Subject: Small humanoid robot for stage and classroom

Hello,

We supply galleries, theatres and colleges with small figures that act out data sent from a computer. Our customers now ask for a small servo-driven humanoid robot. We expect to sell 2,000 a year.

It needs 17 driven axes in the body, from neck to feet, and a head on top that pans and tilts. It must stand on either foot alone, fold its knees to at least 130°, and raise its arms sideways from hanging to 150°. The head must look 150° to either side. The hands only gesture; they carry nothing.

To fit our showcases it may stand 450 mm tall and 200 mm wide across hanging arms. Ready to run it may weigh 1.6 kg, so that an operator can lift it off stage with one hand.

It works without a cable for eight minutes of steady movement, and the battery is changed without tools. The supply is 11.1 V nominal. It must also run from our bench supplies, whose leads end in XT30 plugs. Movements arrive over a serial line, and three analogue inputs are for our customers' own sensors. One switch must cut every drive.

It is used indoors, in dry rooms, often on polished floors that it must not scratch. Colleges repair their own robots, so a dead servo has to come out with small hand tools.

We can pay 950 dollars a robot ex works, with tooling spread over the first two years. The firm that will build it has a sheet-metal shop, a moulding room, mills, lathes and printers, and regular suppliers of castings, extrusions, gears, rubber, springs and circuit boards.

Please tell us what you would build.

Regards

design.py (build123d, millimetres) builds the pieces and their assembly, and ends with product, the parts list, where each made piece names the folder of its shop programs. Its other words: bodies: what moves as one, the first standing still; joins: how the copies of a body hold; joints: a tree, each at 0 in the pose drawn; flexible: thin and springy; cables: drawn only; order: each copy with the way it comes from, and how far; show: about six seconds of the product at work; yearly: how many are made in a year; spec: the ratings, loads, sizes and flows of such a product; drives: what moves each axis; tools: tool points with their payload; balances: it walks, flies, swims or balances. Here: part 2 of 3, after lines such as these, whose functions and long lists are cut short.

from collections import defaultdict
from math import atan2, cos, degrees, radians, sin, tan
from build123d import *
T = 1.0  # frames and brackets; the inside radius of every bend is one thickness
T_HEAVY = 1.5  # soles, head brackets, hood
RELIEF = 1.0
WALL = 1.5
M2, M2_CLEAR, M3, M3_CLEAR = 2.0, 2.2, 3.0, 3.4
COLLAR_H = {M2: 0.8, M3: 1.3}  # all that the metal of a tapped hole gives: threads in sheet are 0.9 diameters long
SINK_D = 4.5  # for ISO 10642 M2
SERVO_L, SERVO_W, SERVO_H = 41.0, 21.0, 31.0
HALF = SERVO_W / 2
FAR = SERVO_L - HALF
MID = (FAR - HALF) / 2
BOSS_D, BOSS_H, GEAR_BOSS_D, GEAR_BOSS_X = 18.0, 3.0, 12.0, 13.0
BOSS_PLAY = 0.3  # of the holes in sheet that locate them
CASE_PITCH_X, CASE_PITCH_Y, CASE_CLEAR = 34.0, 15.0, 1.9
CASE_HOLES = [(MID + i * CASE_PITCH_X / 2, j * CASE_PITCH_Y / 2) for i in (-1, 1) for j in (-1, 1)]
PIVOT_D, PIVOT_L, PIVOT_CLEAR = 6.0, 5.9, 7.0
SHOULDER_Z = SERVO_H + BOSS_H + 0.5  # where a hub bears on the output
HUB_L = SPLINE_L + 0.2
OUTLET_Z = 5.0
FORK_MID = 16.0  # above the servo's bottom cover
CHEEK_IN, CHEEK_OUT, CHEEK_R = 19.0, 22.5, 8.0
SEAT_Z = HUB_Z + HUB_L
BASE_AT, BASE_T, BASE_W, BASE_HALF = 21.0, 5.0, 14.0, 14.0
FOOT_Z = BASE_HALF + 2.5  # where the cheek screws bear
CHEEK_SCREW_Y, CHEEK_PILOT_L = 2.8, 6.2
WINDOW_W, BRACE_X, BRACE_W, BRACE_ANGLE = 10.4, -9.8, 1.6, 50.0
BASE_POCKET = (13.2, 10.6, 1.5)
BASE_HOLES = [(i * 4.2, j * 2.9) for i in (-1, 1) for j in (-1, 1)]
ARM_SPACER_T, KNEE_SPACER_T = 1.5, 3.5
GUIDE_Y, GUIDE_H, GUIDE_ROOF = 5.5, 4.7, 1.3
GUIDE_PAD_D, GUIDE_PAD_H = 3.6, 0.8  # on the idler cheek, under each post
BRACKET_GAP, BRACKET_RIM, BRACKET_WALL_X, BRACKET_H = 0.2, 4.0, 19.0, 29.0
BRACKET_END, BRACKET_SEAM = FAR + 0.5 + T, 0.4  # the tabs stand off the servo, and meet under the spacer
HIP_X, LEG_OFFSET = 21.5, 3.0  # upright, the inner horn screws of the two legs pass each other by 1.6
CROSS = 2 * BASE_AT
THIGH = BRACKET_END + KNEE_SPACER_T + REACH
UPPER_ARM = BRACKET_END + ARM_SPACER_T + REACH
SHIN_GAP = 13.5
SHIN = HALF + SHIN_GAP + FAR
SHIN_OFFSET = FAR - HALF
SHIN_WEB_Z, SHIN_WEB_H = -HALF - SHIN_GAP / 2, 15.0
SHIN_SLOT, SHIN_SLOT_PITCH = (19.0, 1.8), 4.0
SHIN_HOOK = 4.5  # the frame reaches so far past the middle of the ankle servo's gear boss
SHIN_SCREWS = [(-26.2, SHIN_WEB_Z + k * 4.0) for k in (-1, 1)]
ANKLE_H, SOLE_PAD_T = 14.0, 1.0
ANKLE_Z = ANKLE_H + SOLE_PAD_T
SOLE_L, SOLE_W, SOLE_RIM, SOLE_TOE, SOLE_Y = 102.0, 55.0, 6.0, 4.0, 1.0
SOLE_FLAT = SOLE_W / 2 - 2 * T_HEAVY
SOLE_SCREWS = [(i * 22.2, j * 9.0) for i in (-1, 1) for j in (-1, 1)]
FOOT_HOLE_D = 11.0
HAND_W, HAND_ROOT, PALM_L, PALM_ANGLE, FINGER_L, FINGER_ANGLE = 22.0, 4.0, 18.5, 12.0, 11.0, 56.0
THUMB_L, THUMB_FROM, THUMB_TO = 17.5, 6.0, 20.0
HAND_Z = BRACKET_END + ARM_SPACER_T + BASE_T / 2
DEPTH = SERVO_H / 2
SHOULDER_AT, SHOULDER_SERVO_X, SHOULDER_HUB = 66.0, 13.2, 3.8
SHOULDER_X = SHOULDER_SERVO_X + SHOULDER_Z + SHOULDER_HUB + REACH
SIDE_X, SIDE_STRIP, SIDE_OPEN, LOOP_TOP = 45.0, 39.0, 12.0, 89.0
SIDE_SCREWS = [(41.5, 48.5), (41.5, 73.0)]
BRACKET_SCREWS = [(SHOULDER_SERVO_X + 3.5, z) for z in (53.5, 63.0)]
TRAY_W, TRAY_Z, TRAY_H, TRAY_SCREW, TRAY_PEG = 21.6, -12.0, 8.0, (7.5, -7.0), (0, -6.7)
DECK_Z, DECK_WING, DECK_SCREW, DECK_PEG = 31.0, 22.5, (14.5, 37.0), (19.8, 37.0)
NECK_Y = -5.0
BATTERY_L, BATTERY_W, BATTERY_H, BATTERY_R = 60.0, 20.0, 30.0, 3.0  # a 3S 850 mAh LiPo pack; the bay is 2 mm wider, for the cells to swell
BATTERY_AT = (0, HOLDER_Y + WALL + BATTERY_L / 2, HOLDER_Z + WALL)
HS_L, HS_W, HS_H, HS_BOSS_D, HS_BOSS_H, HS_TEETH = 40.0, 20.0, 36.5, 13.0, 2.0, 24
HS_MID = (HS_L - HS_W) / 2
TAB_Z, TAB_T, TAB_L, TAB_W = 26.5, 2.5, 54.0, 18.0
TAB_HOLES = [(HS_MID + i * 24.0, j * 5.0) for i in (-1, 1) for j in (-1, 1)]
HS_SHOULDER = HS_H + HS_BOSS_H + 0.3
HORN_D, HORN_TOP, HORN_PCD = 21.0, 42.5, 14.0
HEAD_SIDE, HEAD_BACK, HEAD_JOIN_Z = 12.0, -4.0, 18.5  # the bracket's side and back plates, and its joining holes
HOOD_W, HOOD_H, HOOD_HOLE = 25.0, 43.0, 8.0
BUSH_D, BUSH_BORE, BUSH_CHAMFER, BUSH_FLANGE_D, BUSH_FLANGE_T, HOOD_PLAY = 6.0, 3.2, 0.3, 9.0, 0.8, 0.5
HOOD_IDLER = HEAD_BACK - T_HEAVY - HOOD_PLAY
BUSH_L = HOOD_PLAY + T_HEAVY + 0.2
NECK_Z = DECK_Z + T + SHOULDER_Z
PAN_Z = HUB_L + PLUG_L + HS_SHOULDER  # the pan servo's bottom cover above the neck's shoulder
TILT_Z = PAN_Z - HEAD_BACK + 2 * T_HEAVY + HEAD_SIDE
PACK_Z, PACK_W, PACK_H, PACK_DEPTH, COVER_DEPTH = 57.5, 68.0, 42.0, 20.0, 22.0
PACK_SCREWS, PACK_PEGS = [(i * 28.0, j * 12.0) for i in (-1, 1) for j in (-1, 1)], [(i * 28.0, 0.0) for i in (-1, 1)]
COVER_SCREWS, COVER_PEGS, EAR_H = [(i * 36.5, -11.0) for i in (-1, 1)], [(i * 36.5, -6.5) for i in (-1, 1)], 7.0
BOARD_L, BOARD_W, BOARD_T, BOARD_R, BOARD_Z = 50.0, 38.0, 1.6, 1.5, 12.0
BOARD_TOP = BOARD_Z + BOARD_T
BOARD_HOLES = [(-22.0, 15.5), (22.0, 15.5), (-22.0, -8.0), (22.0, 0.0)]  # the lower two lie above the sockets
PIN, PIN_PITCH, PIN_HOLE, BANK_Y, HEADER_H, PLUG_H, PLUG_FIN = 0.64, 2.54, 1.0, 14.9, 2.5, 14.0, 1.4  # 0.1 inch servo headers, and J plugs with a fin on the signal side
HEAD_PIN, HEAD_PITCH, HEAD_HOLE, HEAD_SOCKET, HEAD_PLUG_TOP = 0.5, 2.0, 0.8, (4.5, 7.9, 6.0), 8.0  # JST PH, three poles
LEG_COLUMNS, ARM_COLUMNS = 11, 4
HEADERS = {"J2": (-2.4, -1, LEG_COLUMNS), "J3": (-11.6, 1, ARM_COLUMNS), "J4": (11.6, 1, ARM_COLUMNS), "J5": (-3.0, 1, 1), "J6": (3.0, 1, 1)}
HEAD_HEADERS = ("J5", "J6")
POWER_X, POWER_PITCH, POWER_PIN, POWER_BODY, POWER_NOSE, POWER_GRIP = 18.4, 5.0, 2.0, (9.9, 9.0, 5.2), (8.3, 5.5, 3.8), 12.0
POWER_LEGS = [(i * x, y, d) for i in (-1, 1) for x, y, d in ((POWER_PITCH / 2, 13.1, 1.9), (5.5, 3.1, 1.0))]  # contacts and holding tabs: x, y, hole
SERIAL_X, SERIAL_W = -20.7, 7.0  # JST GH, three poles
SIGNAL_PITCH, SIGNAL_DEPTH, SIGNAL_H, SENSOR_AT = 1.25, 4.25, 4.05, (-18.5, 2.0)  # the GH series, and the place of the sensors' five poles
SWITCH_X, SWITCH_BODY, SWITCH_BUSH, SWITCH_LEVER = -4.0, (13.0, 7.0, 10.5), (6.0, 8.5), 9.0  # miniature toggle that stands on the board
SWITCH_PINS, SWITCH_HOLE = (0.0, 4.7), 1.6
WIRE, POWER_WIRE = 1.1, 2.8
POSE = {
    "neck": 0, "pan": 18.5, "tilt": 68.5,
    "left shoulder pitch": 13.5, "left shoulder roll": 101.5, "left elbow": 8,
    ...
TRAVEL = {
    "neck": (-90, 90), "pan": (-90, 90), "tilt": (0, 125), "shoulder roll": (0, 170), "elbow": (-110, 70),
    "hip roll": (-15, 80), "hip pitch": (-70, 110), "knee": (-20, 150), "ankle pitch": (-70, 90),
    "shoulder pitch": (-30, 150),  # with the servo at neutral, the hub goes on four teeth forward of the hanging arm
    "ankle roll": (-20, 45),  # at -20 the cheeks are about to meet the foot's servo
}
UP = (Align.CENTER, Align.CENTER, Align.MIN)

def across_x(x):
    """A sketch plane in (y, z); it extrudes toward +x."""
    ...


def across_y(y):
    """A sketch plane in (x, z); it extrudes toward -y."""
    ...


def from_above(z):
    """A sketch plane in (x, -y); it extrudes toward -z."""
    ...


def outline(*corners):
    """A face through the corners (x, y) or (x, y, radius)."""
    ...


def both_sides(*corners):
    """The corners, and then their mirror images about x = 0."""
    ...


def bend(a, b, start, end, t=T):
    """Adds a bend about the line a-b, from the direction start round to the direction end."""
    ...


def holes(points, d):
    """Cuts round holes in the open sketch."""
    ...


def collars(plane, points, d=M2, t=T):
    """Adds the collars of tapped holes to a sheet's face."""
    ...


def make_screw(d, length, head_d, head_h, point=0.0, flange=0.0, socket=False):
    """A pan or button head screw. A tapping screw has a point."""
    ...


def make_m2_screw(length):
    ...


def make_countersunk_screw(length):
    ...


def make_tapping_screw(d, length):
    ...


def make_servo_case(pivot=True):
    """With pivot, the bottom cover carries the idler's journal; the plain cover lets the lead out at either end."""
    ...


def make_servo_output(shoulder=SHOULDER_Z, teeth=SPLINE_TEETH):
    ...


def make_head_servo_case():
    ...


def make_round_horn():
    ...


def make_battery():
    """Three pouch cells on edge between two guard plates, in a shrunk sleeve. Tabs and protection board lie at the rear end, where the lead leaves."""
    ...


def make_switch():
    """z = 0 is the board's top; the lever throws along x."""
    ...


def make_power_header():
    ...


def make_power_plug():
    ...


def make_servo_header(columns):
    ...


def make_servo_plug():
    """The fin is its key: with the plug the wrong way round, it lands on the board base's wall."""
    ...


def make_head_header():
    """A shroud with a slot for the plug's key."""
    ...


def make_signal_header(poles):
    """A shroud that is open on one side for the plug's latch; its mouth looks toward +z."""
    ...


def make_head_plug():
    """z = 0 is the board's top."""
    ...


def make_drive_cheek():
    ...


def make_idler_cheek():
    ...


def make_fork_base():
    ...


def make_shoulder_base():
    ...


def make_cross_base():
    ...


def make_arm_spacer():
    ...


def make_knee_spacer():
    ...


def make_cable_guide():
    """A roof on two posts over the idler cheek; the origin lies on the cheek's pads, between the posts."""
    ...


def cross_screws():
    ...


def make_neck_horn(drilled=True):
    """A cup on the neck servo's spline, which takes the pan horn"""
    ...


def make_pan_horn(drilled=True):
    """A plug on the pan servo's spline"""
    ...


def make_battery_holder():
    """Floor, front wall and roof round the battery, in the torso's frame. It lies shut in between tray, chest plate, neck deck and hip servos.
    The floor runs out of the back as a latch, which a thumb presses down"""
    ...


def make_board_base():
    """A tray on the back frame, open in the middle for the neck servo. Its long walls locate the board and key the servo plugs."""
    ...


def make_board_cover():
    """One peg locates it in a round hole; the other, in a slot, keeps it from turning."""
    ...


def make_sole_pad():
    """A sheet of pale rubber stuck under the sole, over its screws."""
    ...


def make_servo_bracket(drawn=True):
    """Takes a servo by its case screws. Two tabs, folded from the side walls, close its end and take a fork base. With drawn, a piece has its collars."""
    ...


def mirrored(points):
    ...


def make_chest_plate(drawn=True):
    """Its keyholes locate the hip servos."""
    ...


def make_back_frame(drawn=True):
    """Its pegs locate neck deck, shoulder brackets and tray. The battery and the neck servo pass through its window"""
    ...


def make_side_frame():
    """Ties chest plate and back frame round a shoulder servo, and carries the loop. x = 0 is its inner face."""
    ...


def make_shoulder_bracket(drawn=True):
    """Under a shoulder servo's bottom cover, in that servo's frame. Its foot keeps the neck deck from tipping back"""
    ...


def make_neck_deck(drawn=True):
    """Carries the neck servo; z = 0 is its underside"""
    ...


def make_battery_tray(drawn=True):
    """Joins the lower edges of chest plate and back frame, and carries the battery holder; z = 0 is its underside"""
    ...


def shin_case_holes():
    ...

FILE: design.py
def make_shin_plate():
    """Joins the knee and ankle servos on the outer side of the shin."""
    with BuildPart() as plate:
        with BuildSketch(Plane.YZ):
            add(outline((-FAR, HALF, 1), (-FAR, -SHIN - HALF, 1), (SERVO_W - FAR, -SHIN - HALF, 1), (SERVO_W - FAR, -HALF, 2), (HALF, -HALF, 1),
                        (HALF, HALF, 1)))
            holes(shin_case_holes(), CASE_CLEAR)
            holes([(0, 0), (-SHIN_OFFSET, -SHIN)], PIVOT_CLEAR)
            holes(SHIN_SCREWS, M2_CLEAR)
        extrude(amount=T / 2, both=True)
    return plate.part


def make_shin_frame_left(drawn=True):
    """The shin's inner side and slotted front. It hooks round both servos' gear bosses. x = 0 is the servos' top face."""
    front = -FAR - BRACKET_GAP
    fold, top, bottom = front + T, SHIN_WEB_Z + SHIN_WEB_H / 2, SHIN_WEB_Z - SHIN_WEB_H / 2
    tab, hook = SHIN_GAP / 2 - 0.25, GEAR_BOSS_X - SHIN - SHIN_HOOK
    with BuildPart() as frame:
        with BuildSketch(across_x(-T)):
            add(outline((-FAR, HALF, 1), (-FAR, top + RELIEF), (fold + RELIEF, top + RELIEF), (fold + RELIEF, top), (fold, top), (fold, bottom),
                        (fold + RELIEF, bottom), (fold + RELIEF, bottom - RELIEF),
                        (-FAR, bottom - RELIEF), (-FAR, hook, 1), (SERVO_W - FAR, hook, 1), (SERVO_W - FAR, -8, 1), (-GEAR_BOSS_X + 1, 0),
                        (-GEAR_BOSS_X + 1, HALF, 1)))
            holes([(-GEAR_BOSS_X, 0), (-SHIN_OFFSET, GEAR_BOSS_X - SHIN)], GEAR_BOSS_D + BOSS_PLAY)
        extrude(amount=T)
        bend((T, fold, bottom), (T, fold, top), (-1, 0, 0), (0, -1, 0))
        turn = SERVO_H - 2 * T
        with BuildSketch(across_y(front)):
            add(outline((T, bottom), (turn, bottom, 0.5), (turn, SHIN_WEB_Z - tab), (turn, SHIN_WEB_Z + tab), (turn, top, 0.5), (T, top)))
            with Locations((SERVO_H / 2, SHIN_WEB_Z)):
                with GridLocations(1, SHIN_SLOT_PITCH, 1, 3):
                    SlotOverall(*SHIN_SLOT, mode=Mode.SUBTRACT)
        extrude(amount=T)
        bend((turn, fold, SHIN_WEB_Z - tab), (turn, fold, SHIN_WEB_Z + tab), (0, -1, 0), (1, 0, 0))
        with BuildSketch(across_x(SERVO_H - T)):
            add(outline((fold, SHIN_WEB_Z - tab), (fold + 7, SHIN_WEB_Z - tab, 1), (fold + 7, SHIN_WEB_Z + tab, 1), (fold, SHIN_WEB_Z + tab)))
            holes(SHIN_SCREWS, M2)
        extrude(amount=T)
        if drawn:
            collars(across_x(SERVO_H - T - COLLAR_H[M2]), SHIN_SCREWS)
    return frame.part


def make_shin_frame_right(drawn=True):
    return mirror(make_shin_frame_left(drawn), Plane.YZ)


def make_foot_bracket(drawn=True):
    """One piece for both feet: the pivot takes either of its large holes. z = 0 is the sole's top."""
    axis, front, back = ANKLE_H - T_HEAVY, T - FORK_MID, SERVO_H - FORK_MID
    ear = SERVO_L / 2 + 0.2
    with BuildPart() as bracket:
        with BuildSketch():
            add(outline(*both_sides((SOLE_FLAT, front), (SOLE_FLAT, back - T), (ear, back - T), (ear, back - T - RELIEF, 0.5))))
            holes(SOLE_SCREWS, M2)
        extrude(amount=T)
        if drawn:
            collars(Plane.XY.offset(T), SOLE_SCREWS)
        bend((-SOLE_FLAT, front, 2 * T), (SOLE_FLAT, front, 2 * T), (0, 0, -1), (0, -1, 0))
        with BuildSketch(across_y(-FORK_MID)):
            add(outline(*both_sides((SOLE_FLAT, 2 * T), (SOLE_FLAT, 5, 1), (SERVO_L / 2, 11, 3), (SERVO_L / 2, axis + HALF, 2))))
            holes([(x - MID, axis + y) for x, y in CASE_HOLES], CASE_CLEAR)
            holes(mirrored([(MID, axis)]), FOOT_HOLE_D)
            holes(mirrored([(MID, axis - 7.7)]), 1.5)
        extrude(amount=T)
        for s in (-1, 1):
            bend((s * ear, back - T, 2 * T), (s * SOLE_FLAT, back - T, 2 * T), (0, 0, -1), (0, 1, 0))
            with BuildSketch(across_y(back + T)):
                add(outline((s * ear, 2 * T), (s * SOLE_FLAT, 2 * T), (s * SOLE_FLAT, 5, 1), (s * ear, 11, 0.5)))
            extrude(amount=T)
    return bracket.part


def make_sole():
    """A shallow channel with chamfered toe and heel. The origin lies on its underside, under the foot bracket."""
    rim = SOLE_L / 2 - SOLE_TOE
    with BuildPart() as sole:
        with BuildSketch():
            add(outline(*both_sides((SOLE_FLAT - SOLE_TOE, SOLE_Y - SOLE_L / 2, 3), (SOLE_FLAT, SOLE_Y - rim), (SOLE_FLAT, SOLE_Y + rim),
                                    (SOLE_FLAT - SOLE_TOE, SOLE_Y + SOLE_L / 2, 3))))
            holes(SOLE_SCREWS, M2_CLEAR)
        extrude(amount=T_HEAVY)
        with Locations(*SOLE_SCREWS):
            Cone(SINK_D / 2, M2_CLEAR / 2, (SINK_D - M2_CLEAR) / 2, align=UP, mode=Mode.SUBTRACT)
        for s in (-1, 1):
            bend((s * SOLE_FLAT, SOLE_Y - rim, 2 * T_HEAVY), (s * SOLE_FLAT, SOLE_Y + rim, 2 * T_HEAVY), (0, 0, -1), (s, 0, 0), T_HEAVY)
        with BuildSketch(across_x(SOLE_W / 2 - T_HEAVY), across_x(-SOLE_W / 2)):
            with Locations((SOLE_Y, 0)):
                add(outline(*both_sides((rim, 2 * T_HEAVY), (rim, SOLE_RIM, 1))))
        extrude(amount=T_HEAVY)
    return sole.part


def make_hand_left():
    """Root, palm, fingers and thumb. The origin lies between its screws on the inner face; it reaches toward -z, and the palm looks toward +y."""
    edge = T - HAND_W / 2 + 0.5
    palm, finger = radians(PALM_ANGLE), radians(PALM_ANGLE - FINGER_ANGLE)
    palm_way, palm_in = Vector(0, -sin(palm), -cos(palm)), Vector(0, cos(palm), -sin(palm))
    finger_in = Vector(0, cos(finger), -sin(finger))
    wrist = Vector(0, -2 * T, -HAND_ROOT - 1.5)
    knuckle = wrist + palm_in * 3 * T + palm_way * PALM_L
    with BuildPart() as hand:
        with BuildSketch(Plane.XZ):
            add(outline((edge, 3.5), (edge, -HAND_ROOT), (edge + RELIEF, -HAND_ROOT), (edge + RELIEF, wrist.Z), (7, wrist.Z), (7, 3.5, 1)))
            holes(mirrored([(CHEEK_SCREW_Y, 0)]), M2_CLEAR)
        extrude(amount=T)
        bend(wrist + Vector(edge + RELIEF, 0, 0), wrist + Vector(7, 0, 0), (0, 1, 0), palm_in)
        with BuildSketch(Plane(wrist + palm_in * T, x_dir=(1, 0, 0), z_dir=palm_in)):
            add(outline((edge + RELIEF, 0), (7, 0), (7, 1), (HAND_W / 2, 1, 0.5), (HAND_W / 2, PALM_L), (-HAND_W / 2, PALM_L), (-HAND_W / 2, 4, 0.5),
                        (edge + RELIEF, 4, 0.5)))
        extrude(amount=T)
        bend(knuckle - Vector(HAND_W / 2, 0, 0), knuckle + Vector(HAND_W / 2, 0, 0), -palm_in, -finger_in)
        with BuildSketch(Plane(knuckle - finger_in * 2 * T, x_dir=(1, 0, 0), z_dir=finger_in)):
            add(outline(*both_sides((HAND_W / 2, 0), (HAND_W / 2, FINGER_L, 1.5))))
        extrude(amount=T)
        bend((edge, T, 3.5), (edge, T, -HAND_ROOT), (0, -1, 0), (-1, 0, 0))
        with BuildSketch(across_x(edge - 2 * T)):
            add(outline((T, 3.5), (T, -HAND_ROOT), (2.5, -HAND_ROOT), (2.5, -8, 1), (THUMB_FROM, -8, 1), (THUMB_FROM, -THUMB_L, 3), (THUMB_TO, -THUMB_L, 3),
                        (THUMB_TO, 3.5, 1)))
            holes([(10, -1)], M2_CLEAR)
        extrude(amount=T)
    return hand.part


def make_hand_right():
    return mirror(make_hand_left(), Plane.YZ)


def make_head_bracket(drawn=True):
    """Holds a head servo by its tabs. In the servo's frame, but x = 0 is the middle of the case, so that it fits either way round."""
    t, gap, end, back = T_HEAVY, HS_L / 2 + 0.5, TAB_L / 2 + 0.5, HS_L / 2 - 3
    fold, top, bottom = HEAD_SIDE - t, TAB_Z - 2 * t, HEAD_BACK + t
    with BuildPart() as bracket:
        with BuildSketch(across_y(HEAD_SIDE + t)):
            add(outline(*both_sides((back, bottom), (back, bottom + 2), (end, 12, 5), (end, top), (gap, top), (gap, top - t), (gap - t, top - t),
                                    (gap - t, TAB_Z + 5, 5))))
            holes(mirrored([(HS_MID, HEAD_JOIN_Z)]), M3_CLEAR)
            holes([(0, HEAD_JOIN_Z)], 8)
            holes([*mirrored([(HS_MID, 8), (HS_MID, 27)]), (0, 8)], M3_CLEAR)
        extrude(amount=t)
        bend((-back, fold, bottom), (back, fold, bottom), (0, 1, 0), (0, 0, -1), t)
        with BuildSketch(Plane.XY.offset(HEAD_BACK - t)):
            add(outline(*both_sides((back, fold), (back, -7, 5))))
            holes(mirrored([(HS_MID, 0)]), M3)
        extrude(amount=t)
        for s in (-1, 1):
            bend((s * gap, fold, top), (s * end, fold, top), (0, 1, 0), (0, 0, 1), t)
            with BuildSketch(Plane.XY.offset(TAB_Z - t)):
                add(outline((s * gap, fold), (s * end, fold), (s * end, -9.5, 1.5), (s * gap, -9.5, 1)))
                holes([(x - HS_MID, y) for x, y in TAB_HOLES if s * (x - HS_MID) > 0], M3)
            extrude(amount=t)
        if drawn:
            collars(Plane.XY.offset(HEAD_BACK), mirrored([(HS_MID, 0)]), M3, t)
            collars(from_above(TAB_Z - t), [(x - HS_MID, y) for x, y in TAB_HOLES], M3, t)
    return bracket.part


def make_hood():
    """In the tilt servo's frame; its crown lies toward +x."""
    t, fold = T_HEAVY, HOOD_H - 2 * T_HEAVY
    with BuildPart() as hood:
        for z, fixed in ((HORN_TOP, True), (HOOD_IDLER - t, False)):
            with BuildSketch(Plane.XY.offset(z)):
                add(outline((fold, -HOOD_W / 2), (fold, HOOD_W / 2), (-HOOD_W / 2 + 1, HOOD_W / 2, 9), (-HOOD_W / 2 + 1, -HOOD_W / 2, 9)))
                holes([(0, 0)], HOOD_HOLE if fixed else BUSH_D + 0.2)
                holes(PolarLocations(HORN_PCD / 2, 4).locations, M2_CLEAR)
            extrude(amount=t)
        bend((fold, -HOOD_W / 2, HORN_TOP - t), (fold, HOOD_W / 2, HORN_TOP - t), (0, 0, 1), (1, 0, 0), t)
        bend((fold, -HOOD_W / 2, HOOD_IDLER + t), (fold, HOOD_W / 2, HOOD_IDLER + t), (0, 0, -1), (1, 0, 0), t)
        with BuildSketch(across_x(HOOD_H - t)):
            with Locations((0, (HORN_TOP + HOOD_IDLER) / 2)):
                Rectangle(HOOD_W, HORN_TOP - HOOD_IDLER - 2 * t)
                Circle(HOOD_HOLE / 2, mode=Mode.SUBTRACT)
        extrude(amount=t)
    return hood.part


# ---------------------------------------------------------------- turned piece and board
def make_hood_bush():
    """The hood's idler pivot"""
    with BuildPart() as bush:
        with BuildSketch(Plane.XZ):
            add(outline((BUSH_BORE / 2, 0), (BUSH_D / 2 - BUSH_CHAMFER, 0), (BUSH_D / 2, BUSH_CHAMFER), (BUSH_D / 2, BUSH_L), (BUSH_FLANGE_D / 2, BUSH_L),
                        (BUSH_FLANGE_D / 2, BUSH_L + BUSH_FLANGE_T), (BUSH_BORE / 2, BUSH_L + BUSH_FLANGE_T)))
        revolve(axis=Axis.Z)
    return bush.part


def column_pins(header, column):
    """The signal, plus and ground pins of one output, from the middle of the board outward."""
    x, bank, columns = HEADERS[header]
    pitch = HEAD_PITCH if header in HEAD_HEADERS else PIN_PITCH
    return [(x + (column - (columns - 1) / 2) * PIN_PITCH, bank * (BANK_Y + row * pitch)) for row in (-1, 0, 1)]


def make_controller():
    with BuildPart() as board:
        with BuildSketch():
            RectangleRounded(BOARD_L, BOARD_W, BOARD_R)
            holes(BOARD_HOLES, M2_CLEAR)
            for header, (_, _, columns) in HEADERS.items():
                holes([pin for column in range(columns) for pin in column_pins(header, column)], HEAD_HOLE if header in HEAD_HEADERS else PIN_HOLE)
            for x, y, d in POWER_LEGS:
                holes([(POWER_X + x, y - BOARD_W / 2)], d)
            holes([(SWITCH_X + x, 0) for x in SWITCH_PINS], SWITCH_HOLE)
        extrude(amount=BOARD_T)
    return board.part


# ---------------------------------------------------------------- skeleton
SIDES = {"left": 1, "right": -1}


def skeleton():
    """Each axis: the link that carries it, the link that it moves, its place on the first, its direction."""
    axes = {"neck": ("torso", "neck", (0, NECK_Y, NECK_Z), (0, 0, 1)), "pan": ("neck", "head", (0, 0, 0), (0, 0, 1)),
            "tilt": ("head", "hood", (0, 0, TILT_Z), (1, 0, 0))}
    for side, s in SIDES.items():
        for name, on, moves, at, axis in [
            ("shoulder pitch", None, "shoulder", (s * SHOULDER_X, 0, SHOULDER_AT), (-1, 0, 0)),
            ("shoulder roll", "shoulder", "upper arm", (0, 0, 0), (0, -s, 0)),
            ("elbow", "upper arm", "forearm", (0, 0, -UPPER_ARM), (0, -s, 0)),
            ("hip roll", None, "hip", (s * HIP_X, DEPTH - FORK_MID, 0), (0, -s, 0)),
            ("hip pitch", "hip", "thigh", (0, 0, -CROSS), (-1, 0, 0)),
            ("knee", "thigh", "shin", (0, 0, -THIGH), (1, 0, 0)),
            ("ankle pitch", "shin", "ankle", (0, -SHIN_OFFSET, -SHIN), (-1, 0, 0)),
            ("ankle roll", "ankle", "foot", (0, 0, -CROSS), (0, s, 0)),
        ]:
            axes[f"{side} {name}"] = (f"{side} {on}" if on else "torso", f"{side} {moves}", at, axis)
    return axes


AXES = skeleton()


def link_frames(pose):
    """Where each link lies when the left sole is flat on the floor."""
    frames = {"torso": Location()}
    for name, (on, moves, at, axis) in AXES.items():
        frames[moves] = frames[on] * Pos(at) * Location((0, 0, 0), axis, pose.get(name, 0))
    floor = Pos(HIP_X, 0, ANKLE_Z) * frames["left foot"].inverse()
    return {link: floor * frame for link, frame in frames.items()}


def way(place, direction=(0, 0, 1)):
    return (place * Pos(direction)).position - place.position


def stand(pose):
    """Sets the right hip pitch and ankle so that that sole lies flat on the floor too."""
    pose, low, high = dict(pose), 60.0, 120.0
    up = way(link_frames(pose)["right hip"].inverse())
    pitch = degrees(atan2(-up.Y, up.Z))
    pose["right ankle roll"] = -degrees(atan2(up.X, Vector(0, up.Y, up.Z).length))
    while high - low > 1e-5:
        pose["right hip pitch"] = hip = (low + high) / 2
        pose["right ankle pitch"] = pose["right knee"] - hip - pitch
        low, high = (low, hip) if link_frames(pose)["right foot"].position.Z > ANKLE_Z else (hip, high)
    return pose


ANGLES = stand(POSE)
LINKS = link_frames(ANGLES)

# ---------------------------------------------------------------- copies and their order
places = defaultdict(list)
bodies = {link: [] for link in LINKS}
order, joins, drive_pairs, outlets = [], [], {}, {}
FLIP = Rot(180, 0, 0)
OUTPUT_TURN = {"shoulder pitch": -90, "shoulder roll": 90, "knee": -90, "ankle roll": 90}  # where a hub stands across its servo when upright


def frame(origin, x, z):
    return Plane(origin, x_dir=x, z_dir=z).location


def copy(piece, link, place):
    """A copy of the piece, placed in the link's frame."""
    places[piece].append(LINKS[link] * place)
    bodies[link].append(f"{piece}-{len(places[piece])}")
    return bodies[link][-1]


def put(steps, names, link, place, travel=20, toward=(0, 0, 1)):
    """A step: these come in against the direction toward of place."""
    steps.append({"put": names, "from": list(way(LINKS[link] * place, toward)), "travel": travel} if steps else {"put": names})


def fit(steps, piece, link, *at, travel=12, toward=(0, 0, 1)):
    names = [copy(piece, link, place) for place in at]
    put(steps, names, link, at[0], travel, toward)
    return names[0]


def group(name):
    order.append({"group": name, "steps": []})
    return order[-1]["steps"]


def fit_servo(steps, joint, link, place, kind="Servo", toward=(0, 0, 1), travel=20):
    """The case stands on the link, and the output on the joint's other link."""
    other = next(end for end in AXES[joint][:2] if end != link)
    straight = LINKS[link] * place
    turn = Location((0, 0, 0), AXES[joint][3], ANGLES[joint])
    hinge = LINKS[AXES[joint][0]] * Pos(AXES[joint][2])
    turned = hinge * (turn if other == AXES[joint][1] else turn.inverse()) * hinge.inverse() * straight
    spin = Rot(0, 0, OUTPUT_TURN.get(joint.split(" ", 1)[-1], 0) * SIDES.get(joint.split()[0], 1))
    drive_pairs[joint] = [copy(f"{kind} case", link, place), copy(f"{kind} output", other, LINKS[other].inverse() * turned * spin)]
    outlets[joint] = (link, place)
    put(steps, drive_pairs[joint], link, place, travel, toward)


def fit_case_screws(steps, link, servo):
    fit(steps, "Case screw", link, *[servo * Pos(x, y, -T) * FLIP for x, y in CASE_HOLES], travel=32)


def on_base(fork):
    return fork * frame((-BASE_AT, 0, 0), (0, 0, 1), (1, 0, 0))


def cheek_screws(cheek):
    return [cheek * Pos(-BASE_AT, s * CHEEK_SCREW_Y, FOOT_Z) for s in (-1, 1)]


def fit_idler(steps, link, fork):
    fit(steps, "Idler cheek", link, fork * FLIP, travel=6)
    fit(steps, "Cheek screw", link, *cheek_screws(fork * FLIP))


def close_fork(steps, joint, link, fork, guide=True):
    """Pivot screw, drive cheek and cable guide, once servo and idler cheek have met. The guide goes on over the leads of the servos beyond it."""
    servo_link, servo = outlets[joint]
    fit(steps, "Horn screw", servo_link, servo * Pos(0, 0, -PIVOT_L) * FLIP)
    fit(steps, "Drive cheek", link, fork, travel=6)
    fit(steps, "Cheek screw", link, *cheek_screws(fork))
    fit(steps, "Horn screw", link, fork * Pos(0, 0, SEAT_Z))
    if guide:
        seat = fork * FLIP * Pos(BRACE_X, 0, CHEEK_OUT + GUIDE_PAD_H)
        fit(steps, "Cable guide", link, seat, travel=6)
        fit(steps, "Guide screw", link, *[seat * Pos(0, s * GUIDE_Y, GUIDE_H + GUIDE_ROOF) for s in (-1, 1)])

def bracket_link(joint, link, middle, spacer, thickness, screw):
    """A servo in its bracket, with a spacer and a fork base on the end: upper arm, forearm or thigh."""
    steps, servo = group(link), middle * Pos(0, 0, -FORK_MID)
    fit(steps, "Servo bracket", link, servo)
    fit_servo(steps, joint, link, servo, travel=36)
    fit_case_screws(steps, link, servo)
    end = middle * frame((BRACKET_END, 0, 0), (0, 0, 1), (1, 0, 0))
    fit(steps, spacer, link, end)
    fit(steps, "Fork base", link, end * Pos(0, 0, thickness + BASE_T / 2))
    fit(steps, screw, link, *[end * Pos(x, y, thickness + BASE_T - BASE_POCKET[2]) for x, y in BASE_HOLES])
    return steps


def build_leg(side, s):
    hip, thigh, shin, ankle, foot = (f"{side} {link}" for link in ("hip", "thigh", "shin", "ankle", "foot"))
    inward, down, up, back = (-s, 0, 0), (0, 0, -1), (0, 0, 1), (0, 1, 0)
    x, cross_turn = s * LEG_OFFSET, Rot(0, 0, 0 if s > 0 else 180)

    steps = group(shin)
    knee_servo = frame((x, 0, 0), (0, -1, 0), inward) * Pos(0, 0, -FORK_MID)
    ankle_servo = frame((x, -SHIN_OFFSET, -SHIN), up, inward) * Pos(0, 0, -FORK_MID)
    outer = s * (LEG_OFFSET + FORK_MID)
    fit(steps, "Shin plate", shin, Pos(outer + s * T / 2, 0, 0))
    for joint, servo in (("knee", knee_servo), ("ankle pitch", ankle_servo)):
        fit_servo(steps, f"{side} {joint}", shin, servo)
        fit_case_screws(steps, shin, servo)
    fit(steps, f"Shin frame {side}", shin, Pos(outer - s * SERVO_H, 0, 0), toward=inward, travel=40)
    fit(steps, "Frame screw", shin, *[frame((outer + s * T, y, z), up, (s, 0, 0)) for y, z in SHIN_SCREWS])

    knee_fork = frame((x, 0, -THIGH), down, inward)
    steps = bracket_link(f"{side} hip pitch", thigh, frame((x, 0, 0), down, inward), "Knee spacer", KNEE_SPACER_T, "Knee screw")
    fit_idler(steps, thigh, knee_fork)

    hip_roll, hip_pitch = frame((0, 0, 0), up, (0, -1, 0)), frame((x, 0, -CROSS), down, inward)
    ankle_pitch, ankle_roll = frame((x, 0, 0), up, inward), frame((0, 0, -CROSS), down, back)
    for link, forks in ((hip, (hip_roll, hip_pitch)), (ankle, (ankle_pitch, ankle_roll))):
        steps = group(link)
        fit(steps, "Cross base", link, Pos(0, 0, -BASE_AT) * cross_turn)
        for fork in forks:
            fit_idler(steps, link, fork)

    steps = group(f"{side} leg")
    sole = Pos(s * MID, 0, -ANKLE_H)
    plate = fit(steps, "Sole", foot, sole)
    fit(steps, "Foot bracket", foot, sole * Pos(0, 0, T_HEAVY))
    fit(steps, "Sole screw", foot, *[sole * Pos(x_, y) * FLIP for x_, y in SOLE_SCREWS])
    joins.append([fit(steps, "Sole pad", foot, sole * Pos(0, SOLE_Y, -SOLE_PAD_T), toward=down), plate, "glue"])
    servo = frame((0, -FORK_MID, 0), (s, 0, 0), back)
    fit_servo(steps, f"{side} ankle roll", foot, servo)
    moves = [list(way(LINKS[foot], move)) for move in ((0, PIVOT_L + 1, 0), (0, 0, 30))]  # down between the bracket's ears, then the pivot into its hole
    steps[-1] = {"put": steps[-1]["put"], "path": moves}
    fit_case_screws(steps, foot, servo)
    for joint, link, fork, comes, toward in (("ankle roll", ankle, ankle_roll, ankle, -1), ("ankle pitch", ankle, ankle_pitch, shin, 1),
                                             ("knee", thigh, knee_fork, thigh, -1), ("hip pitch", hip, hip_pitch, hip, -1)):
        put(steps, [f"@{comes}"], link, fork, 70, (0, 0, toward))
        close_fork(steps, f"{side} {joint}", link, fork, guide=joint != "ankle roll")
    return hip_roll


def build_arm(side, s):
    upper, fore = f"{side} upper arm", f"{side} forearm"
    down, forward = (0, 0, -1), (0, -1, 0)
    middle, elbow = frame((0, 0, 0), down, forward), frame((0, 0, -UPPER_ARM), down, forward)
    steps = bracket_link(f"{side} elbow", fore, middle, "Arm spacer", ARM_SPACER_T, "Base screw")
    fit(steps, f"Hand {side}", fore, Pos(0, -BASE_HALF, -HAND_Z), toward=forward, travel=30)
    fit(steps, "Tapping screw", fore, *[frame((k * CHEEK_SCREW_Y, -BASE_HALF - T, -HAND_Z), down, forward) for k in (-1, 1)])
    steps = bracket_link(f"{side} shoulder roll", upper, middle, "Arm spacer", ARM_SPACER_T, "Base screw")
    fit_idler(steps, upper, elbow)
    put(steps, [f"@{fore}"], upper, elbow, 50)
    close_fork(steps, f"{side} elbow", upper, elbow)
    steps = group(f"{side} shoulder servo")
    servo = frame((s * SHOULDER_SERVO_X, 0, SHOULDER_AT), down, (s, 0, 0))
    fit(steps, "Shoulder bracket", "torso", servo)
    fit_servo(steps, f"{side} shoulder pitch", "torso", servo, "Plain servo")
    fit_case_screws(steps, "torso", servo)
    return frame((0, 0, 0), (s, 0, 0), forward)


def build_head():
    """Two like brackets, back plate to side plate. The pan servo stands on its head."""
    steps, back = group("head"), (0, 1, 0)
    pan, tilt = frame((0, 0, PAN_Z), back, (0, 0, -1)), frame((-HEAD_JOIN_Z, 0, TILT_Z), back, (1, 0, 0))
    fit(steps, "Head bracket", "head", pan * Pos(HS_MID, 0))
    fit(steps, "Head bracket", "head", tilt * Pos(HS_MID, 0) * Rot(0, 0, 180), toward=(0, -1, 0))
    fit(steps, "Button screw", "head", *[Pos(0, y, TILT_Z - HEAD_SIDE) for y in (0, 2 * HS_MID)])
    for joint, servo, s in (("pan", pan, -1), ("tilt", tilt, 1)):
        fit_servo(steps, joint, "head", servo, "Head servo", toward=(0, s, 0), travel=30)
        fit(steps, "Tab screw", "head", *[servo * Pos(x, y, TAB_Z + TAB_T) for x, y in TAB_HOLES])
    plug = pan * Pos(0, 0, HS_SHOULDER)
    fit(steps, "Pan horn", "neck", plug)
    fit(steps, "Horn screw", "neck", plug * Pos(0, 0, HUB_L))
    hood = frame((-HEAD_JOIN_Z, 0, 0), (0, 0, 1), (1, 0, 0))
    fit(steps, "Round horn", "hood", hood)
    fit(steps, "Hood", "hood", hood, toward=(1, 0, 0), travel=60)
    fit(steps, "Horn screw", "hood", hood * Pos(0, 0, HS_SHOULDER + HUB_L))
    fit(steps, "Hood screw", "hood", *[hood * Pos(k * HORN_PCD / 2, 0, HORN_TOP + T_HEAVY) for k in (-1, 1)])
    bush = tilt * Pos(0, 0, HEAD_BACK - T_HEAVY) * FLIP
    fit(steps, "Hood bush", "head", bush)
    fit(steps, "Bush screw", "head", bush * Pos(0, 0, BUSH_L + BUSH_FLANGE_T))


def on_chest(points, y):
    """Screws square to chest plate or back frame, with their heads at y."""
    return [frame((x, y, z), (1, 0, 0), (0, y, 0)) for x, z in points]


PACK = frame((0, DEPTH + T, PACK_Z), (-1, 0, 0), (0, 1, 0))
BOARD = PACK * Pos(0, 0, BOARD_Z)
POWER = BOARD * Pos(POWER_X, -BOARD_W / 2, BOARD_T)
# Each servo's place on the controller: the header, and the column from the robot's left
LEG_LEADS = ("ankle pitch", "ankle roll", "knee", "hip pitch", "hip roll")
ARM_LEADS = ("elbow", "shoulder roll", "shoulder pitch")
CHANNELS = {**{f"left {joint}": ("J2", k) for k, joint in enumerate(LEG_LEADS)}, **{f"right {joint}": ("J2", LEG_COLUMNS - 1 - k) for k, joint in enumerate(LEG_LEADS)},
            **{f"left {joint}": ("J3", k) for k, joint in enumerate(ARM_LEADS)}, **{f"right {joint}": ("J4", ARM_COLUMNS - 1 - k) for k, joint in enumerate(ARM_LEADS)},
            "neck": ("J2", len(LEG_LEADS)), "tilt": ("J5", 0), "pan": ("J6", 0)}


def plug_place(joint):
    header, column = CHANNELS[joint]
    seat = BOARD_T if header in HEAD_HEADERS else BOARD_T + HEADER_H
    return BOARD * Pos(*column_pins(header, column)[1], seat) * Rot(0, 0, 0 if HEADERS[header][1] > 0 else 180)


def build():
    hip_forks = {side: build_leg(side, s) for side, s in SIDES.items()}
    shoulder_forks = {side: build_arm(side, s) for side, s in SIDES.items()}
    build_head()
    steps, neck = group("neck servo"), frame((0, NECK_Y, DECK_Z + T), (0, 1, 0), (0, 0, 1))
    fit(steps, "Neck deck", "torso", Pos(0, 0, DECK_Z))
    fit_servo(steps, "neck", "torso", neck, "Plain servo")
    fit_case_screws(steps, "torso", neck)
    cup = Rot(0, 0, 90)  # a quarter turn of the neck brings either cross screw to the chest plate's notch
    fit(steps, "Neck horn", "neck", cup, travel=15)
    fit(steps, "Horn screw", "neck", cup * Pos(0, 0, HUB_L))
    put(steps, ["@head"], "neck", cup, 30)
    for screw in cross_screws():
        fit(steps, "Cross screw", "neck", cup * screw)

    steps = group("battery tray")
    fit(steps, "Battery tray", "torso", Pos(0, 0, TRAY_Z))
    holder = fit(steps, "Battery holder", "torso", Location())

    steps, kinds = group("controller"), {LEG_COLUMNS: "Servo header", ARM_COLUMNS: "Arm header", 1: "Head header"}
    board = fit(steps, "Controller", "torso", BOARD)
    headers = {header: fit(steps, kinds[columns], "torso", BOARD * Pos(x, bank * BANK_Y, BOARD_T)) for header, (x, bank, columns) in HEADERS.items()}
    socket = fit(steps, "Power header", "torso", POWER)
    switch = fit(steps, "Switch", "torso", BOARD * Pos(SWITCH_X, 0, BOARD_T))
    serial = BOARD * Pos(SERIAL_X, SIGNAL_H - BOARD_W / 2, BOARD_T + SIGNAL_DEPTH / 2) * Rot(90, 0, 0)  # its mouth lies at the board's lower edge
    signals = [fit(steps, "Serial header", "torso", serial, toward=(0, 1, 0)), fit(steps, "Sensor header", "torso", BOARD * Pos(*SENSOR_AT, BOARD_T))]
    joins.extend([part, board, "solder"] for part in (*headers.values(), socket, switch, *signals))

    steps, here, rear, front, forward = [], Location(), DEPTH + T, -DEPTH - T, (0, -1, 0)
    fit(steps, "Back frame", "torso", here)
    for side, s in SIDES.items():
        servo = frame((s * HIP_X, DEPTH, 0), (0, 0, 1), forward)
        fit_servo(steps, f"{side} hip roll", "torso", servo)
        fit_case_screws(steps, "torso", servo)
    shoulders = [(f"{side} shoulder servo", [(s * x, z) for x, z in BRACKET_SCREWS]) for side, s in SIDES.items()]
    for name, screws in (("neck servo", mirrored([DECK_SCREW])), *shoulders, ("battery tray", mirrored([TRAY_SCREW]))):
        put(steps, [f"@{name}"], "torso", here, 70, forward)
        fit(steps, "Frame screw", "torso", *on_chest(screws, rear))
    fit(steps, "Chest plate", "torso", here, toward=forward)
    fit(steps, "Frame screw", "torso", *on_chest(mirrored([TRAY_SCREW, BRACKET_SCREWS[0]]), front))
    for s in SIDES.values():
        fit(steps, "Side frame", "torso", Pos(s * SIDE_X, 0) * Rot(0, 0, 0 if s > 0 else 180), toward=(1, 0, 0))
    for y in (front - T, rear + T):
        fit(steps, "Frame screw", "torso", *on_chest(mirrored(SIDE_SCREWS), y))

    for side, s in SIDES.items():
        hip, shoulder, fork = f"{side} hip", f"{side} shoulder", shoulder_forks[side]
        put(steps, [f"@{side} leg"], hip, hip_forks[side], 45, (0, 0, -1))
        close_fork(steps, f"{side} hip roll", hip, hip_forks[side])
        hub = frame((s * (SHOULDER_SERVO_X + SHOULDER_Z - SHOULDER_X), 0, 0), (0, 0, -1), (s, 0, 0))
        fit(steps, "Shoulder base", shoulder, on_base(fork))
        fit(steps, "Horn screw", shoulder, hub * Pos(0, 0, HUB_L))
        fit_idler(steps, shoulder, fork)
        put(steps, [f"@{side} upper arm"], shoulder, fork, 50)
        close_fork(steps, f"{side} shoulder roll", shoulder, fork)

    fit(steps, "Board base", "torso", PACK, travel=25)
    fit(steps, "Pack screw", "torso", *[PACK * Pos(x, y, WALL) for x, y in PACK_SCREWS], travel=25)
    put(steps, ["@controller"], "torso", BOARD, 25)
    fit(steps, "Tapping screw", "torso", *[BOARD * Pos(x, y, BOARD_T) for x, y in BOARD_HOLES])
    for joint, (header, _) in CHANNELS.items():
        joins.append([fit(steps, "Head plug" if header in HEAD_HEADERS else "Servo plug", "torso", plug_place(joint), travel=16), headers[header], "press"])
    fit(steps, "Board cover", "torso", PACK * Pos(0, 0, PACK_DEPTH), travel=25)
    fit(steps, "Tapping screw", "torso", *[PACK * Pos(x, y, PACK_DEPTH + WALL) for x, y in COVER_SCREWS], travel=25)
    # Battery and plug go into the finished robot by hand, and come out the same way
    joins.append([fit(steps, "Battery", "torso", Pos(BATTERY_AT), toward=(0, 1, 0), travel=65), holder, "snap"])
    joins.append([fit(steps, "Power plug", "torso", POWER, toward=(0, -1, 0), travel=9), socket, "press"])
    order.extend(steps)


build()


# ---------------------------------------------------------------- leads
# A station of a lead is (link, point, heading, the normal of its flat side), in the link's frame and for the robot's left side.
X, Y, Z = Vector(1, 0, 0), Vector(0, 1, 0), Vector(0, 0, 1)
LAYERS = [CHEEK_OUT + 2.1 + k * (WIRE + 0.1) for k in range(3)]  # leads lie on each other in a guide
PLUG_TOP = BOARD_TOP + HEADER_H + PLUG_H
ARCH = 6.0  # of a lead above its plug
LOOM_Y, LOOM_X = DEPTH + T + PLUG_TOP + ARCH, 12.5  # the leg leads climb the back on either side of the battery's way out
RED, BLACK_CORE = "#b3221c plastic", "#141414 plastic"


def sided(side, stations):
    def turned(vector):
        return Vector(SIDES[side] * Vector(vector).X, *tuple(vector)[1:])
    return [(link if link == "torso" else f"{side} {link}", *map(turned, vectors)) for link, *vectors in stations]


def station(link, place, point, heading, normal, *pitch):
    """A station given in the frame of a piece."""
    return (link, (place * Pos(point)).position, way(place, heading), way(place, normal), *pitch)


def from_servo(joint, end=-HALF):
    link, servo = outlets[joint]
    out = X if end > 0 else -X
    return [station(link, servo, Vector(end, 0, OUTLET_Z) + out * along, out, Z) for along in (-1.5, 0.3)]


def to_plug(joint, sideways=False):
    """Through a slot of the cover into the plug."""
    header, column = CHANNELS[joint]
    (x, y), (middle, bank, columns) = column_pins(header, column)[1], HEADERS[header]
    pitch, top = (HEAD_PITCH, BOARD_TOP + HEAD_PLUG_TOP) if header in HEAD_HEADERS else (PIN_PITCH, PLUG_TOP)
    if sideways:
        s, z = (1 if x > 0 else -1), PLUG_TOP + ARCH + (columns - 1) * PIN_PITCH / 2 - abs(x) + abs(middle)
        slot = [((s * (PACK_W / 2 + 2), y, z), -X * s, Z), ((x + s * (z - PLUG_TOP), y, z), -X * s, Z, 2.0)]
    else:
        slot = [((x, y + bank * (ARCH + 1), PLUG_TOP + ARCH), -Y * bank, X)]
    return [station("torso", PACK, *row) for row in (*slot, *[((x, y, z), -Z, X * bank, pitch) for z in sorted({PLUG_TOP, top, BOARD_TOP}, reverse=True)])]


def past_battery(joint):
    """Up the back beside the battery, and in over it to the slot. The outermost lead has the outermost plug."""
    side, name = joint.split(" ", 1)
    rank = len(LEG_LEADS) - 1 - LEG_LEADS.index(name)
    x, plug = SIDES[side] * (LOOM_X + rank * (WIRE + 0.2)), plug_place(joint).position.X
    return [("torso", (x, LOOM_Y, 24.5), Z, X), ("torso", ((x + plug) / 2, LOOM_Y, 30.3), (plug - x, 0, 5), X)]


def cores(stations, finishes, d=WIRE):
    """The wires of a flat lead, side by side in the order that they have at its last station."""
    wires, last = [[] for _ in finishes], None
    for link, point, heading, normal, *pitch in reversed(stations):
        at, heading = (LINKS[link] * Pos(point)).position, way(LINKS[link], Vector(heading).normalized())
        across = heading.cross(way(LINKS[link], normal)).normalized()
        if last:
            before, beside = last
            carried = beside - (before + heading) * (beside.dot(heading) / (1 + before.dot(heading)))
            across *= 1 if across.dot(carried) > 0 else -1
        last = heading, across
        for k, wire in enumerate(wires):
            wire.insert(0, [link, list(at + across * (k - (len(wires) - 1) / 2) * (pitch or [d])[0]), list(heading)])
    return [{"d": d, "finish": finish, "through": wire} for wire, finish in zip(wires, finishes)]


def leg_routes(side):
    """From each servo of a leg up its outer side, through the guides, and up the back."""
    def up_from(first, layer):
        x, y = LEG_OFFSET + LAYERS[layer], LAYERS[layer]
        bow = LAYERS[layer] - LAYERS[1]
        return [("ankle", (x, 0, -14), Z, X), ("ankle", (x, 0, -6), Z, X), ("shin", (x, -15, -36), (0, 0.05, 1), X), ("shin", (x, -14, -18), (0, 0.1, 1), X),
                ("thigh", (x, 7.5, -THIGH - 7), -Y, X), ("thigh", (x, 0, 0.5 - THIGH), Z, X), ("thigh", (x, 0, 15 - THIGH), Z, X),
                ("thigh", (x, 6, -12), (0, 0.1, 1), X),
                ("hip", (x, 0, 5 - CROSS), Z, X), ("hip", (x, 0, 13.5 - CROSS), Z, X), ("hip", (x - 1, 7.5, -BASE_AT), (-0.2, 1, 0), X),
                ("hip", (20 + 0.7 * bow, 20 + 0.7 * bow, -BASE_AT), (-1, 1, 0), X + Y), ("hip", (8.7, y - 0.3, -BASE_AT), (-1, 0.1, 0), Y),
                ("hip", (1.7, y, -14), Z, Y), ("hip", (1.7, y, 0), Z, Y),
                ("torso", (23.5 + 2 * bow, 42, 7.5), (-0.2, 1, 0.15), X)][first:]

    ankle_x, knee_x = LEG_OFFSET + LAYERS[2], LEG_OFFSET + LAYERS[0]
    if side == "left":  # the slack of ankle and knee lies where each leg's bend pushes it
        ankle_loop = [("ankle", (19, 22, -11), (0.6, 0.8, -0.1), X - Y), ("ankle", (33, 28, -15), (0.8, 0, -0.6), Y),
                      ("ankle", (36, 17, -24), (-0.2, -1, -0.2), X), ("ankle", (ankle_x - 0.3, 3, -20), (-0.1, -0.7, 0.7), X)]
        knee_loop = [("shin", (14, 15.8, 5.2), Z, X), ("thigh", (18, -20, 3 - THIGH), (0.55, -0.25, -0.8), X + Z),
                     ("thigh", (26, -15, -8 - THIGH), (0.3, 0.8, -0.5), X), ("thigh", (knee_x, -3, -7 - THIGH), (0, 0.7, 0.7), X)]
    else:
        ankle_loop = [("ankle", (14, -2.3, -16.9), -Y, X), ("ankle", (17, -14, -13), (0.6, -0.8, 0.25), X + Y), ("ankle", (27, -17, -13), (0.8, 0.25, -0.5), Y),
                      ("ankle", (ankle_x + 0.5, -10, -20), (0, 0.9, -0.4), X),
                      ("ankle", (ankle_x, -2.2, -19), (0, 0.7, 0.7), X)]
        knee_loop = [("shin", (14, 15.8, -5.2), -Z, X), ("thigh", (18, 21, 10 - THIGH), (0.55, 0.45, -0.7), X + Z),
                     ("thigh", (26, 17, -3 - THIGH), (0.25, -0.7, -0.7), X), ("thigh", (knee_x, 3.5, -6 - THIGH), (0, -0.8, 0.6), X)]
    return {"ankle roll": [("foot", (-17.6, -9.5, 6.2), Z, Y), ("foot", (-11.5, -9, 13.8), X, Y), ("ankle", (0, -11, -28), X, Y),
                           ("ankle", (19, -9, -28), (1, 0.35, 0.1), Y + Z), ("ankle", (27.3, -2, -21), (0.4, 0.5, 0.8), X), *up_from(0, 1)],
            "ankle pitch": [*ankle_loop, *up_from(0, 2)],
            "knee": [*knee_loop, *up_from(5, 0)],
            "hip pitch": [("hip", (13, 22, -44), (-0.2, 1, -0.3), X), ("hip", (7, 32, -39), (-0.45, 0.25, 0.85), X + Y),
                          ("hip", (0, 26, -26), (-0.3, -0.3, 1), Y),
                          ("hip", (-1.7, LAYERS[0], -14), Z, Y), ("hip", (-1.7, LAYERS[0], 0), Z, Y),
                          ("torso", (18, 41, 8), (-0.2, 1, 0.15), X)],
            "hip roll": [("torso", (16.5, 10.5, -15.4), (-1, 0, 0.1), Y), ("torso", (10.5, 10.5, -14), (-1, 0, 0.15), Y), ("torso", (3.8, 17.5, -14), Y, X),
                         ("torso", (4.5, 32, -14), (0.2, 1, 0), X), ("torso", (LOOM_X + 0.5, LOOM_Y - 2, -5), (0.1, 0.4, 1), X)]}


def arm_routes(side):
    """From each servo of an arm under the limb, through the guides on its back, and in a loop to the cover."""
    def under_limb(link, sag):
        return [(link, (-5, 11, 15.8), -X, Y), (link, (-14 - sag / 2, 14, 7), (-0.1 * sag, 0.4, -1), Y),
                (link, (-14 - sag, 23, -4 - sag / 2), (0.3, 0.55, -0.75), Y - X),
                (link, (-7, LAYERS[0] + 1, -9 - sag / 2), (1, -0.1, 0.1), Y)]

    def to_torso(layer, height):
        """The loop is long enough to wrap under the shoulder when the arm is overhead."""
        k = LAYERS[layer] - LAYERS[0]
        return [("shoulder", (2, LAYERS[layer], 0), -X, Y), ("shoulder", (-23, LAYERS[layer], 0), -X, Y), ("shoulder", (-28.8 + k, LAYERS[0] + 5.8, 0), Y, X),
                ("torso", (57 + k, 55, height), (0.3, 1, 0.3), (1, -0.3, 0)), ("torso", (52, 67 - k, height), -X, Y),
                ("torso", (43 + k, 60 - k, height - 3), (-0.2, -1, -0.4), X)]

    return {"elbow": [*under_limb("forearm", 1 if side == "left" else 7), ("upper arm", (0, LAYERS[0], -UPPER_ARM - 2), Z, Y),
                      ("upper arm", (0, LAYERS[0], 15 - UPPER_ARM), Z, Y), ("upper arm", (0, LAYERS[2] + 1, -20), Z, Y), *to_torso(2, 76)],
            "shoulder roll": [*under_limb("upper arm", 4), *to_torso(0, 81)],
            "shoulder pitch": [("torso", (22, 0, 80.6), X, Z), ("torso", (28, 6, 80.6), Y, Z), ("torso", (27, 32, 81.5), (-0.15, 1, 0.1), Z),
                               ("torso", (16, 50.5, 87.5), (-1, 0.45, 0), Z)]}


def head_loop(lift):
    """Slack behind the head, for neck and pan together: half a turn either way."""
    return [("torso", (-35, 54, 100 + lift), (-0.4, 0.8, -0.4), X + Z), ("torso", (-26, 77 + lift, 95 + lift), (0.9, 0.4, -0.1), Y),
            ("torso", (-6 + lift, 64, 93 + lift / 2), (0.4, -0.8, -0.4), X + Y)]


def servo_leads():
    routes = {f"{side} {joint}": sided(side, route) for side in SIDES for joint, route in {**leg_routes(side), **arm_routes(side)}.items()}
    for joint in (f"{side} {name}" for side in SIDES for name in LEG_LEADS):
        routes[joint] += past_battery(joint)
    routes["neck"] = [("torso", (0, 30.5, 35.3), (0, 1, -0.7), Z), ("torso", (1.2, 38, 31.8), (0.2, 1, -0.3), X + Z), ("torso", (2.4, LOOM_Y - 5.2, 30.6), Y, X)]
    routes["pan"] = [("head", (5.5, -17, PAN_Z - 6), (1, 0, -0.15), Z - Y), ("head", (11, -10.5, PAN_Z - 8), Y, X), ("head", (11, 30, PAN_Z - 8), Y, X),
                     ("head", (1, 43, PAN_Z - 10), (-1, 0.3, -0.1), Y), *head_loop(0)]
    routes["tilt"] = [("head", (-15, -19.5, TILT_Z - 8), (-0.15, -0.15, -1), X), ("head", (-15.5, -13, PAN_Z + 2.5), (0.1, 1, -0.05), X),
                      ("head", (-12, 26, PAN_Z), (0, 1, -0.15), X), *head_loop(5)]
    wires = []
    for joint, route in routes.items():
        start = from_servo(joint, FAR if joint == "neck" else -HS_W / 2 if joint in ("pan", "tilt") else -HALF)
        signal = "#d9a81e plastic" if joint in ("pan", "tilt") else "#ece8e0 plastic"
        wires += cores([*start, *route, *to_plug(joint, sideways=joint.endswith(("elbow", "shoulder roll")))], (BLACK_CORE, RED, signal), WIRE)
    return wires


def power_leads():
    """The battery's own lead, in the open behind the back, to its plug."""
    y, z = BATTERY_AT[1] + BATTERY_L / 2, BATTERY_AT[2] + BATTERY_H / 2 + 1
    ends = (-POWER_GRIP, max(along for _, along, _ in POWER_LEGS))
    return cores([("torso", (5, y - 3, z), Y - X, X + Y), ("torso", (-6, y + 2, z), -X, Y),
                  ("torso", (-16.5, y - 5.5, z + 1), (-0.3, -1, 0.3), (-2, 1, 1), 3.4),
                  *[station("torso", POWER, (0, along, POWER_BODY[2] / 2), Y, Z, POWER_PITCH) for along in ends]], (BLACK_CORE, RED), POWER_WIRE)


cables = servo_leads() + power_leads()


def copies(piece, shape):
    return [place * shape for place in places[piece]]


if __name__ == "__main__":
    assembly = Compound(children=[
        *copies("Back frame", make_back_frame()),  # Back frame
        *copies("Chest plate", make_chest_plate()),  # Chest plate
        *copies("Side frame", make_side_frame()),  # Side frame
        *copies("Shoulder bracket", make_shoulder_bracket()),  # Shoulder bracket
        *copies("Neck deck", make_neck_deck()),  # Neck deck
        *copies("Battery tray", make_battery_tray()),  # Battery tray
        *copies("Servo bracket", make_servo_bracket()),  # Servo bracket
        *copies("Shin plate", make_shin_plate()),  # Shin plate
        *copies("Shin frame left", make_shin_frame_left()),  # Shin frame left
        *copies("Shin frame right", make_shin_frame_right()),  # Shin frame right
        *copies("Foot bracket", make_foot_bracket()),  # Foot bracket
        *copies("Sole", make_sole()),  # Sole
        *copies("Hand left", make_hand_left()),  # Hand left
        *copies("Hand right", make_hand_right()),  # Hand right
        *copies("Head bracket", make_head_bracket()),  # Head bracket
        *copies("Hood", make_hood()),  # Hood
        *copies("Drive cheek", make_drive_cheek()),  # Drive cheek
        *copies("Idler cheek", make_idler_cheek()),  # Idler cheek
        *copies("Fork base", make_fork_base()),  # Fork base
        *copies("Shoulder base", make_shoulder_base()),  # Shoulder base
        *copies("Cross base", make_cross_base()),  # Cross base
        *copies("Arm spacer", make_arm_spacer()),  # Arm spacer
        *copies("Knee spacer", make_knee_spacer()),  # Knee spacer
        *copies("Cable guide", make_cable_guide()),  # Cable guide
        *copies("Battery holder", make_battery_holder()),  # Battery holder
        *copies("Board base", make_board_base()),  # Board base
        *copies("Neck horn", make_neck_horn()),  # Neck horn
        *copies("Pan horn", make_pan_horn()),  # Pan horn
        *copies("Board cover", make_board_cover()),  # Board cover
        *copies("Sole pad", make_sole_pad()),  # Sole pad
        *copies("Hood bush", make_hood_bush()),  # Hood bush
        *copies("Controller", make_controller()),  # Controller
        *copies("Servo case", make_servo_case()),  # Servo case
        *copies("Servo output", make_servo_output()),  # Servo output
        *copies("Head servo case", make_head_servo_case()),  # Head servo case
        *copies("Round horn", make_round_horn()),  # Round horn
        *copies("Battery", make_battery()),  # Battery
        *copies("Switch", make_switch()),  # Switch
        *copies("Servo header", make_servo_header(LEG_COLUMNS)),  # Servo header
        *copies("Arm header", make_servo_header(ARM_COLUMNS)),  # Arm header
        *copies("Servo plug", make_servo_plug()),  # Servo plug
        *copies("Head header", make_head_header()),  # Head header
        *copies("Head plug", make_head_plug()),  # Head plug
        *copies("Serial header", make_signal_header(3)),  # Serial header
        *copies("Sensor header", make_signal_header(5)),  # Sensor header
        *copies("Power header", make_power_header()),  # Power header
        *copies("Power plug", make_power_plug()),  # Power plug
        *copies("Plain servo case", make_servo_case(pivot=False)),  # Plain servo case
        *copies("Plain servo output", make_servo_output()),  # Plain servo output
        *copies("Head servo output", make_servo_output(HS_SHOULDER, HS_TEETH)),  # Head servo output
        *copies("Horn screw", make_screw(2.6, 6, 4.6, 2, point=2, flange=7)),  # Horn screw
        *copies("Case screw", make_tapping_screw(1.7, 30)),  # Case screw
        *copies("Cheek screw", make_tapping_screw(2, 8)),  # Cheek screw
        *copies("Guide screw", make_tapping_screw(2, 10)),  # Guide screw
        *copies("Tapping screw", make_tapping_screw(2, 6)),  # Tapping screw
        *copies("Hood screw", make_tapping_screw(2, 5)),  # Hood screw
        *copies("Frame screw", make_m2_screw(3)),  # Frame screw
        *copies("Pack screw", make_m2_screw(4)),  # Pack screw
        *copies("Base screw", make_m2_screw(6)),  # Base screw
        *copies("Knee screw", make_m2_screw(8)),  # Knee screw
        *copies("Tab screw", make_screw(M3, 6, 5.6, 2.4)),  # Tab screw
        *copies("Button screw", make_screw(M3, 5, 5.7, 1.65, socket=True)),  # Button screw
        *copies("Bush screw", make_screw(M3, 6, 5.7, 1.65, socket=True)),  # Bush screw
        *copies("Sole screw", make_countersunk_screw(4)),  # Sole screw
        *copies("Cross screw", make_countersunk_screw(6)),  # Cross screw
    ])

ALUMINIUM = {"material": "aluminium 5052-H32", "finish": "aluminium"}
GREY = {"material": "PA6-GF30", "finish": "#92979a plastic"}
BLACK = {"material": "ABS", "finish": "black plastic"}
BODY_SERVO = "KRS-788HV digital servo 9-12 V, 0.98 N m, {} bottom cover"
HEAD_SERVO = "HS-422 servo 4.8-6 V, 0.4 N m"
FINGER_TIP = Pos(0, -BASE_HALF, -HAND_Z - HAND_ROOT - PALM_L - FINGER_L)


def made(kind, *names):
    return {name: {"folder": name.lower().replace(" ", "_"), **kind} for name in names}


def servo_pieces(kind, name, grams):
    # Motor, gears, potentiometer and board are in the case's grams
    return {f"{kind} case": {"bought": name, "material": "PA6", "finish": "#161618 plastic", "grams": grams - 1.5},
            f"{kind} output": {"bought": name, "material": "PA6", "finish": "#161618 plastic", "grams": 1.5}}


def from_pose(angles):
    """Angles from the upright stance, as joint values."""
    return {name: round(angle - ANGLES[name], 1) for name, angle in angles.items()}


# From the crouch a leg has its whole travel only once the knee has opened, or the other leg has moved aside.
OUT_OF_THE_WAY = {"left hip pitch": {"left knee": 45}, "right hip pitch": {"right knee": 45}, "left ankle pitch": {"left knee": 90},
                  "left hip roll": {"right hip roll": 40}, "right hip roll": {"left hip roll": 25}}


def joint_entry(name):
    on, moves, _, axis = AXES[name]
    low, high = TRAVEL[name.split(" ", 1)[-1]]
    at = LINKS[outlets[name][0]] * outlets[name][1] * Pos(0, 0, FORK_MID)
    entry = {"name": name, "type": "hinge", "on": on, "moves": moves, "at": list(at.position), "axis": list(way(LINKS[moves], axis)),
             "range": [round(low - ANGLES[name], 1), round(high - ANGLES[name], 1)]}
    return {**entry, "after": from_pose(OUT_OF_THE_WAY[name])} if name in OUT_OF_THE_WAY else entry


def drive_entry(name):
    rated, peak, speed = (0.2, 0.4, 375) if name in ("pan", "tilt") else (0.5, 0.98, 430)
    return {"joint": name, "by": drive_pairs[name], "rated": rated, "peak": peak, "speed": speed, "brake": False}


def head(neck, pan, tilt):
    return {"neck": neck, "pan": pan, "tilt": tilt}


def arms(pitch, roll, elbow):
    return {f"{side} {joint}": angle for side in SIDES for joint, angle in (("shoulder pitch", pitch), ("shoulder roll", roll), ("elbow", elbow))}


def leg(side, *angles):
    return {f"{side} {joint}": angle for joint, angle in zip(("hip roll", "hip pitch", "knee", "ankle pitch", "ankle roll"), angles)}

# Both soles flat, the centre of mass 18 mm inside the right one, and so far forward that the right knee holds the robot with 0.43 N m
ON_THE_RIGHT_FOOT = (leg("left", 17, 62.5, 110, 64, 25), leg("right", -5, 97, 115, 33, -13))


def gesture(seconds, *parts):
    return {"move": from_pose({**ANGLES, **{name: angle for part in parts for name, angle in part.items()}}), "seconds": seconds}


product = {
    "name": "Humanoid robot (KHR-2HV kit with a pan-and-tilt head)",
    "yearly": 2000,
    "pieces": {
        **made(ALUMINIUM, "Chest plate", "Back frame", "Side frame", "Shoulder bracket", "Neck deck", "Battery tray", "Servo bracket", "Shin plate",
               "Shin frame left", "Shin frame right",
               "Foot bracket", "Sole", "Hand left", "Hand right", "Head bracket", "Hood"),
        **made(GREY, "Drive cheek", "Idler cheek", "Fork base", "Shoulder base", "Cross base"),
        **made(BLACK, "Arm spacer", "Knee spacer", "Cable guide", "Board base"),
        **made({"material": "PA6-GF30", "finish": "black plastic"}, "Neck horn", "Pan horn"),
        **made({**BLACK, "flexible": True}, "Battery holder"),
        **made({"material": "PC", "finish": "clear"}, "Board cover"),
        **made({"material": "rubber EPDM", "finish": "#e6dfc8 rubber"}, "Sole pad"),
        **made({"material": "brass C360", "finish": "brass"}, "Hood bush"),
        **made({"material": "FR4", "finish": "green plastic"}, "Controller"),
        **servo_pieces("Servo", BODY_SERVO.format("pivot"), 45.5),  # 47.5 g with its four case screws
        **servo_pieces("Plain servo", BODY_SERVO.format("plain"), 45.5),
        **servo_pieces("Head servo", HEAD_SERVO, 45.5),
        "Round horn": {"bought": "round servo horn 21 mm, 24 teeth", "material": "PA6", "finish": "black plastic", "grams": 1},
        "Battery": {"bought": "LiPo battery pack 3S 11.1 V 850 mAh 30C, with balancing protection board 25 A and thermistor", "material": "PVC",
                    "finish": "#202428 plastic", "grams": 75},
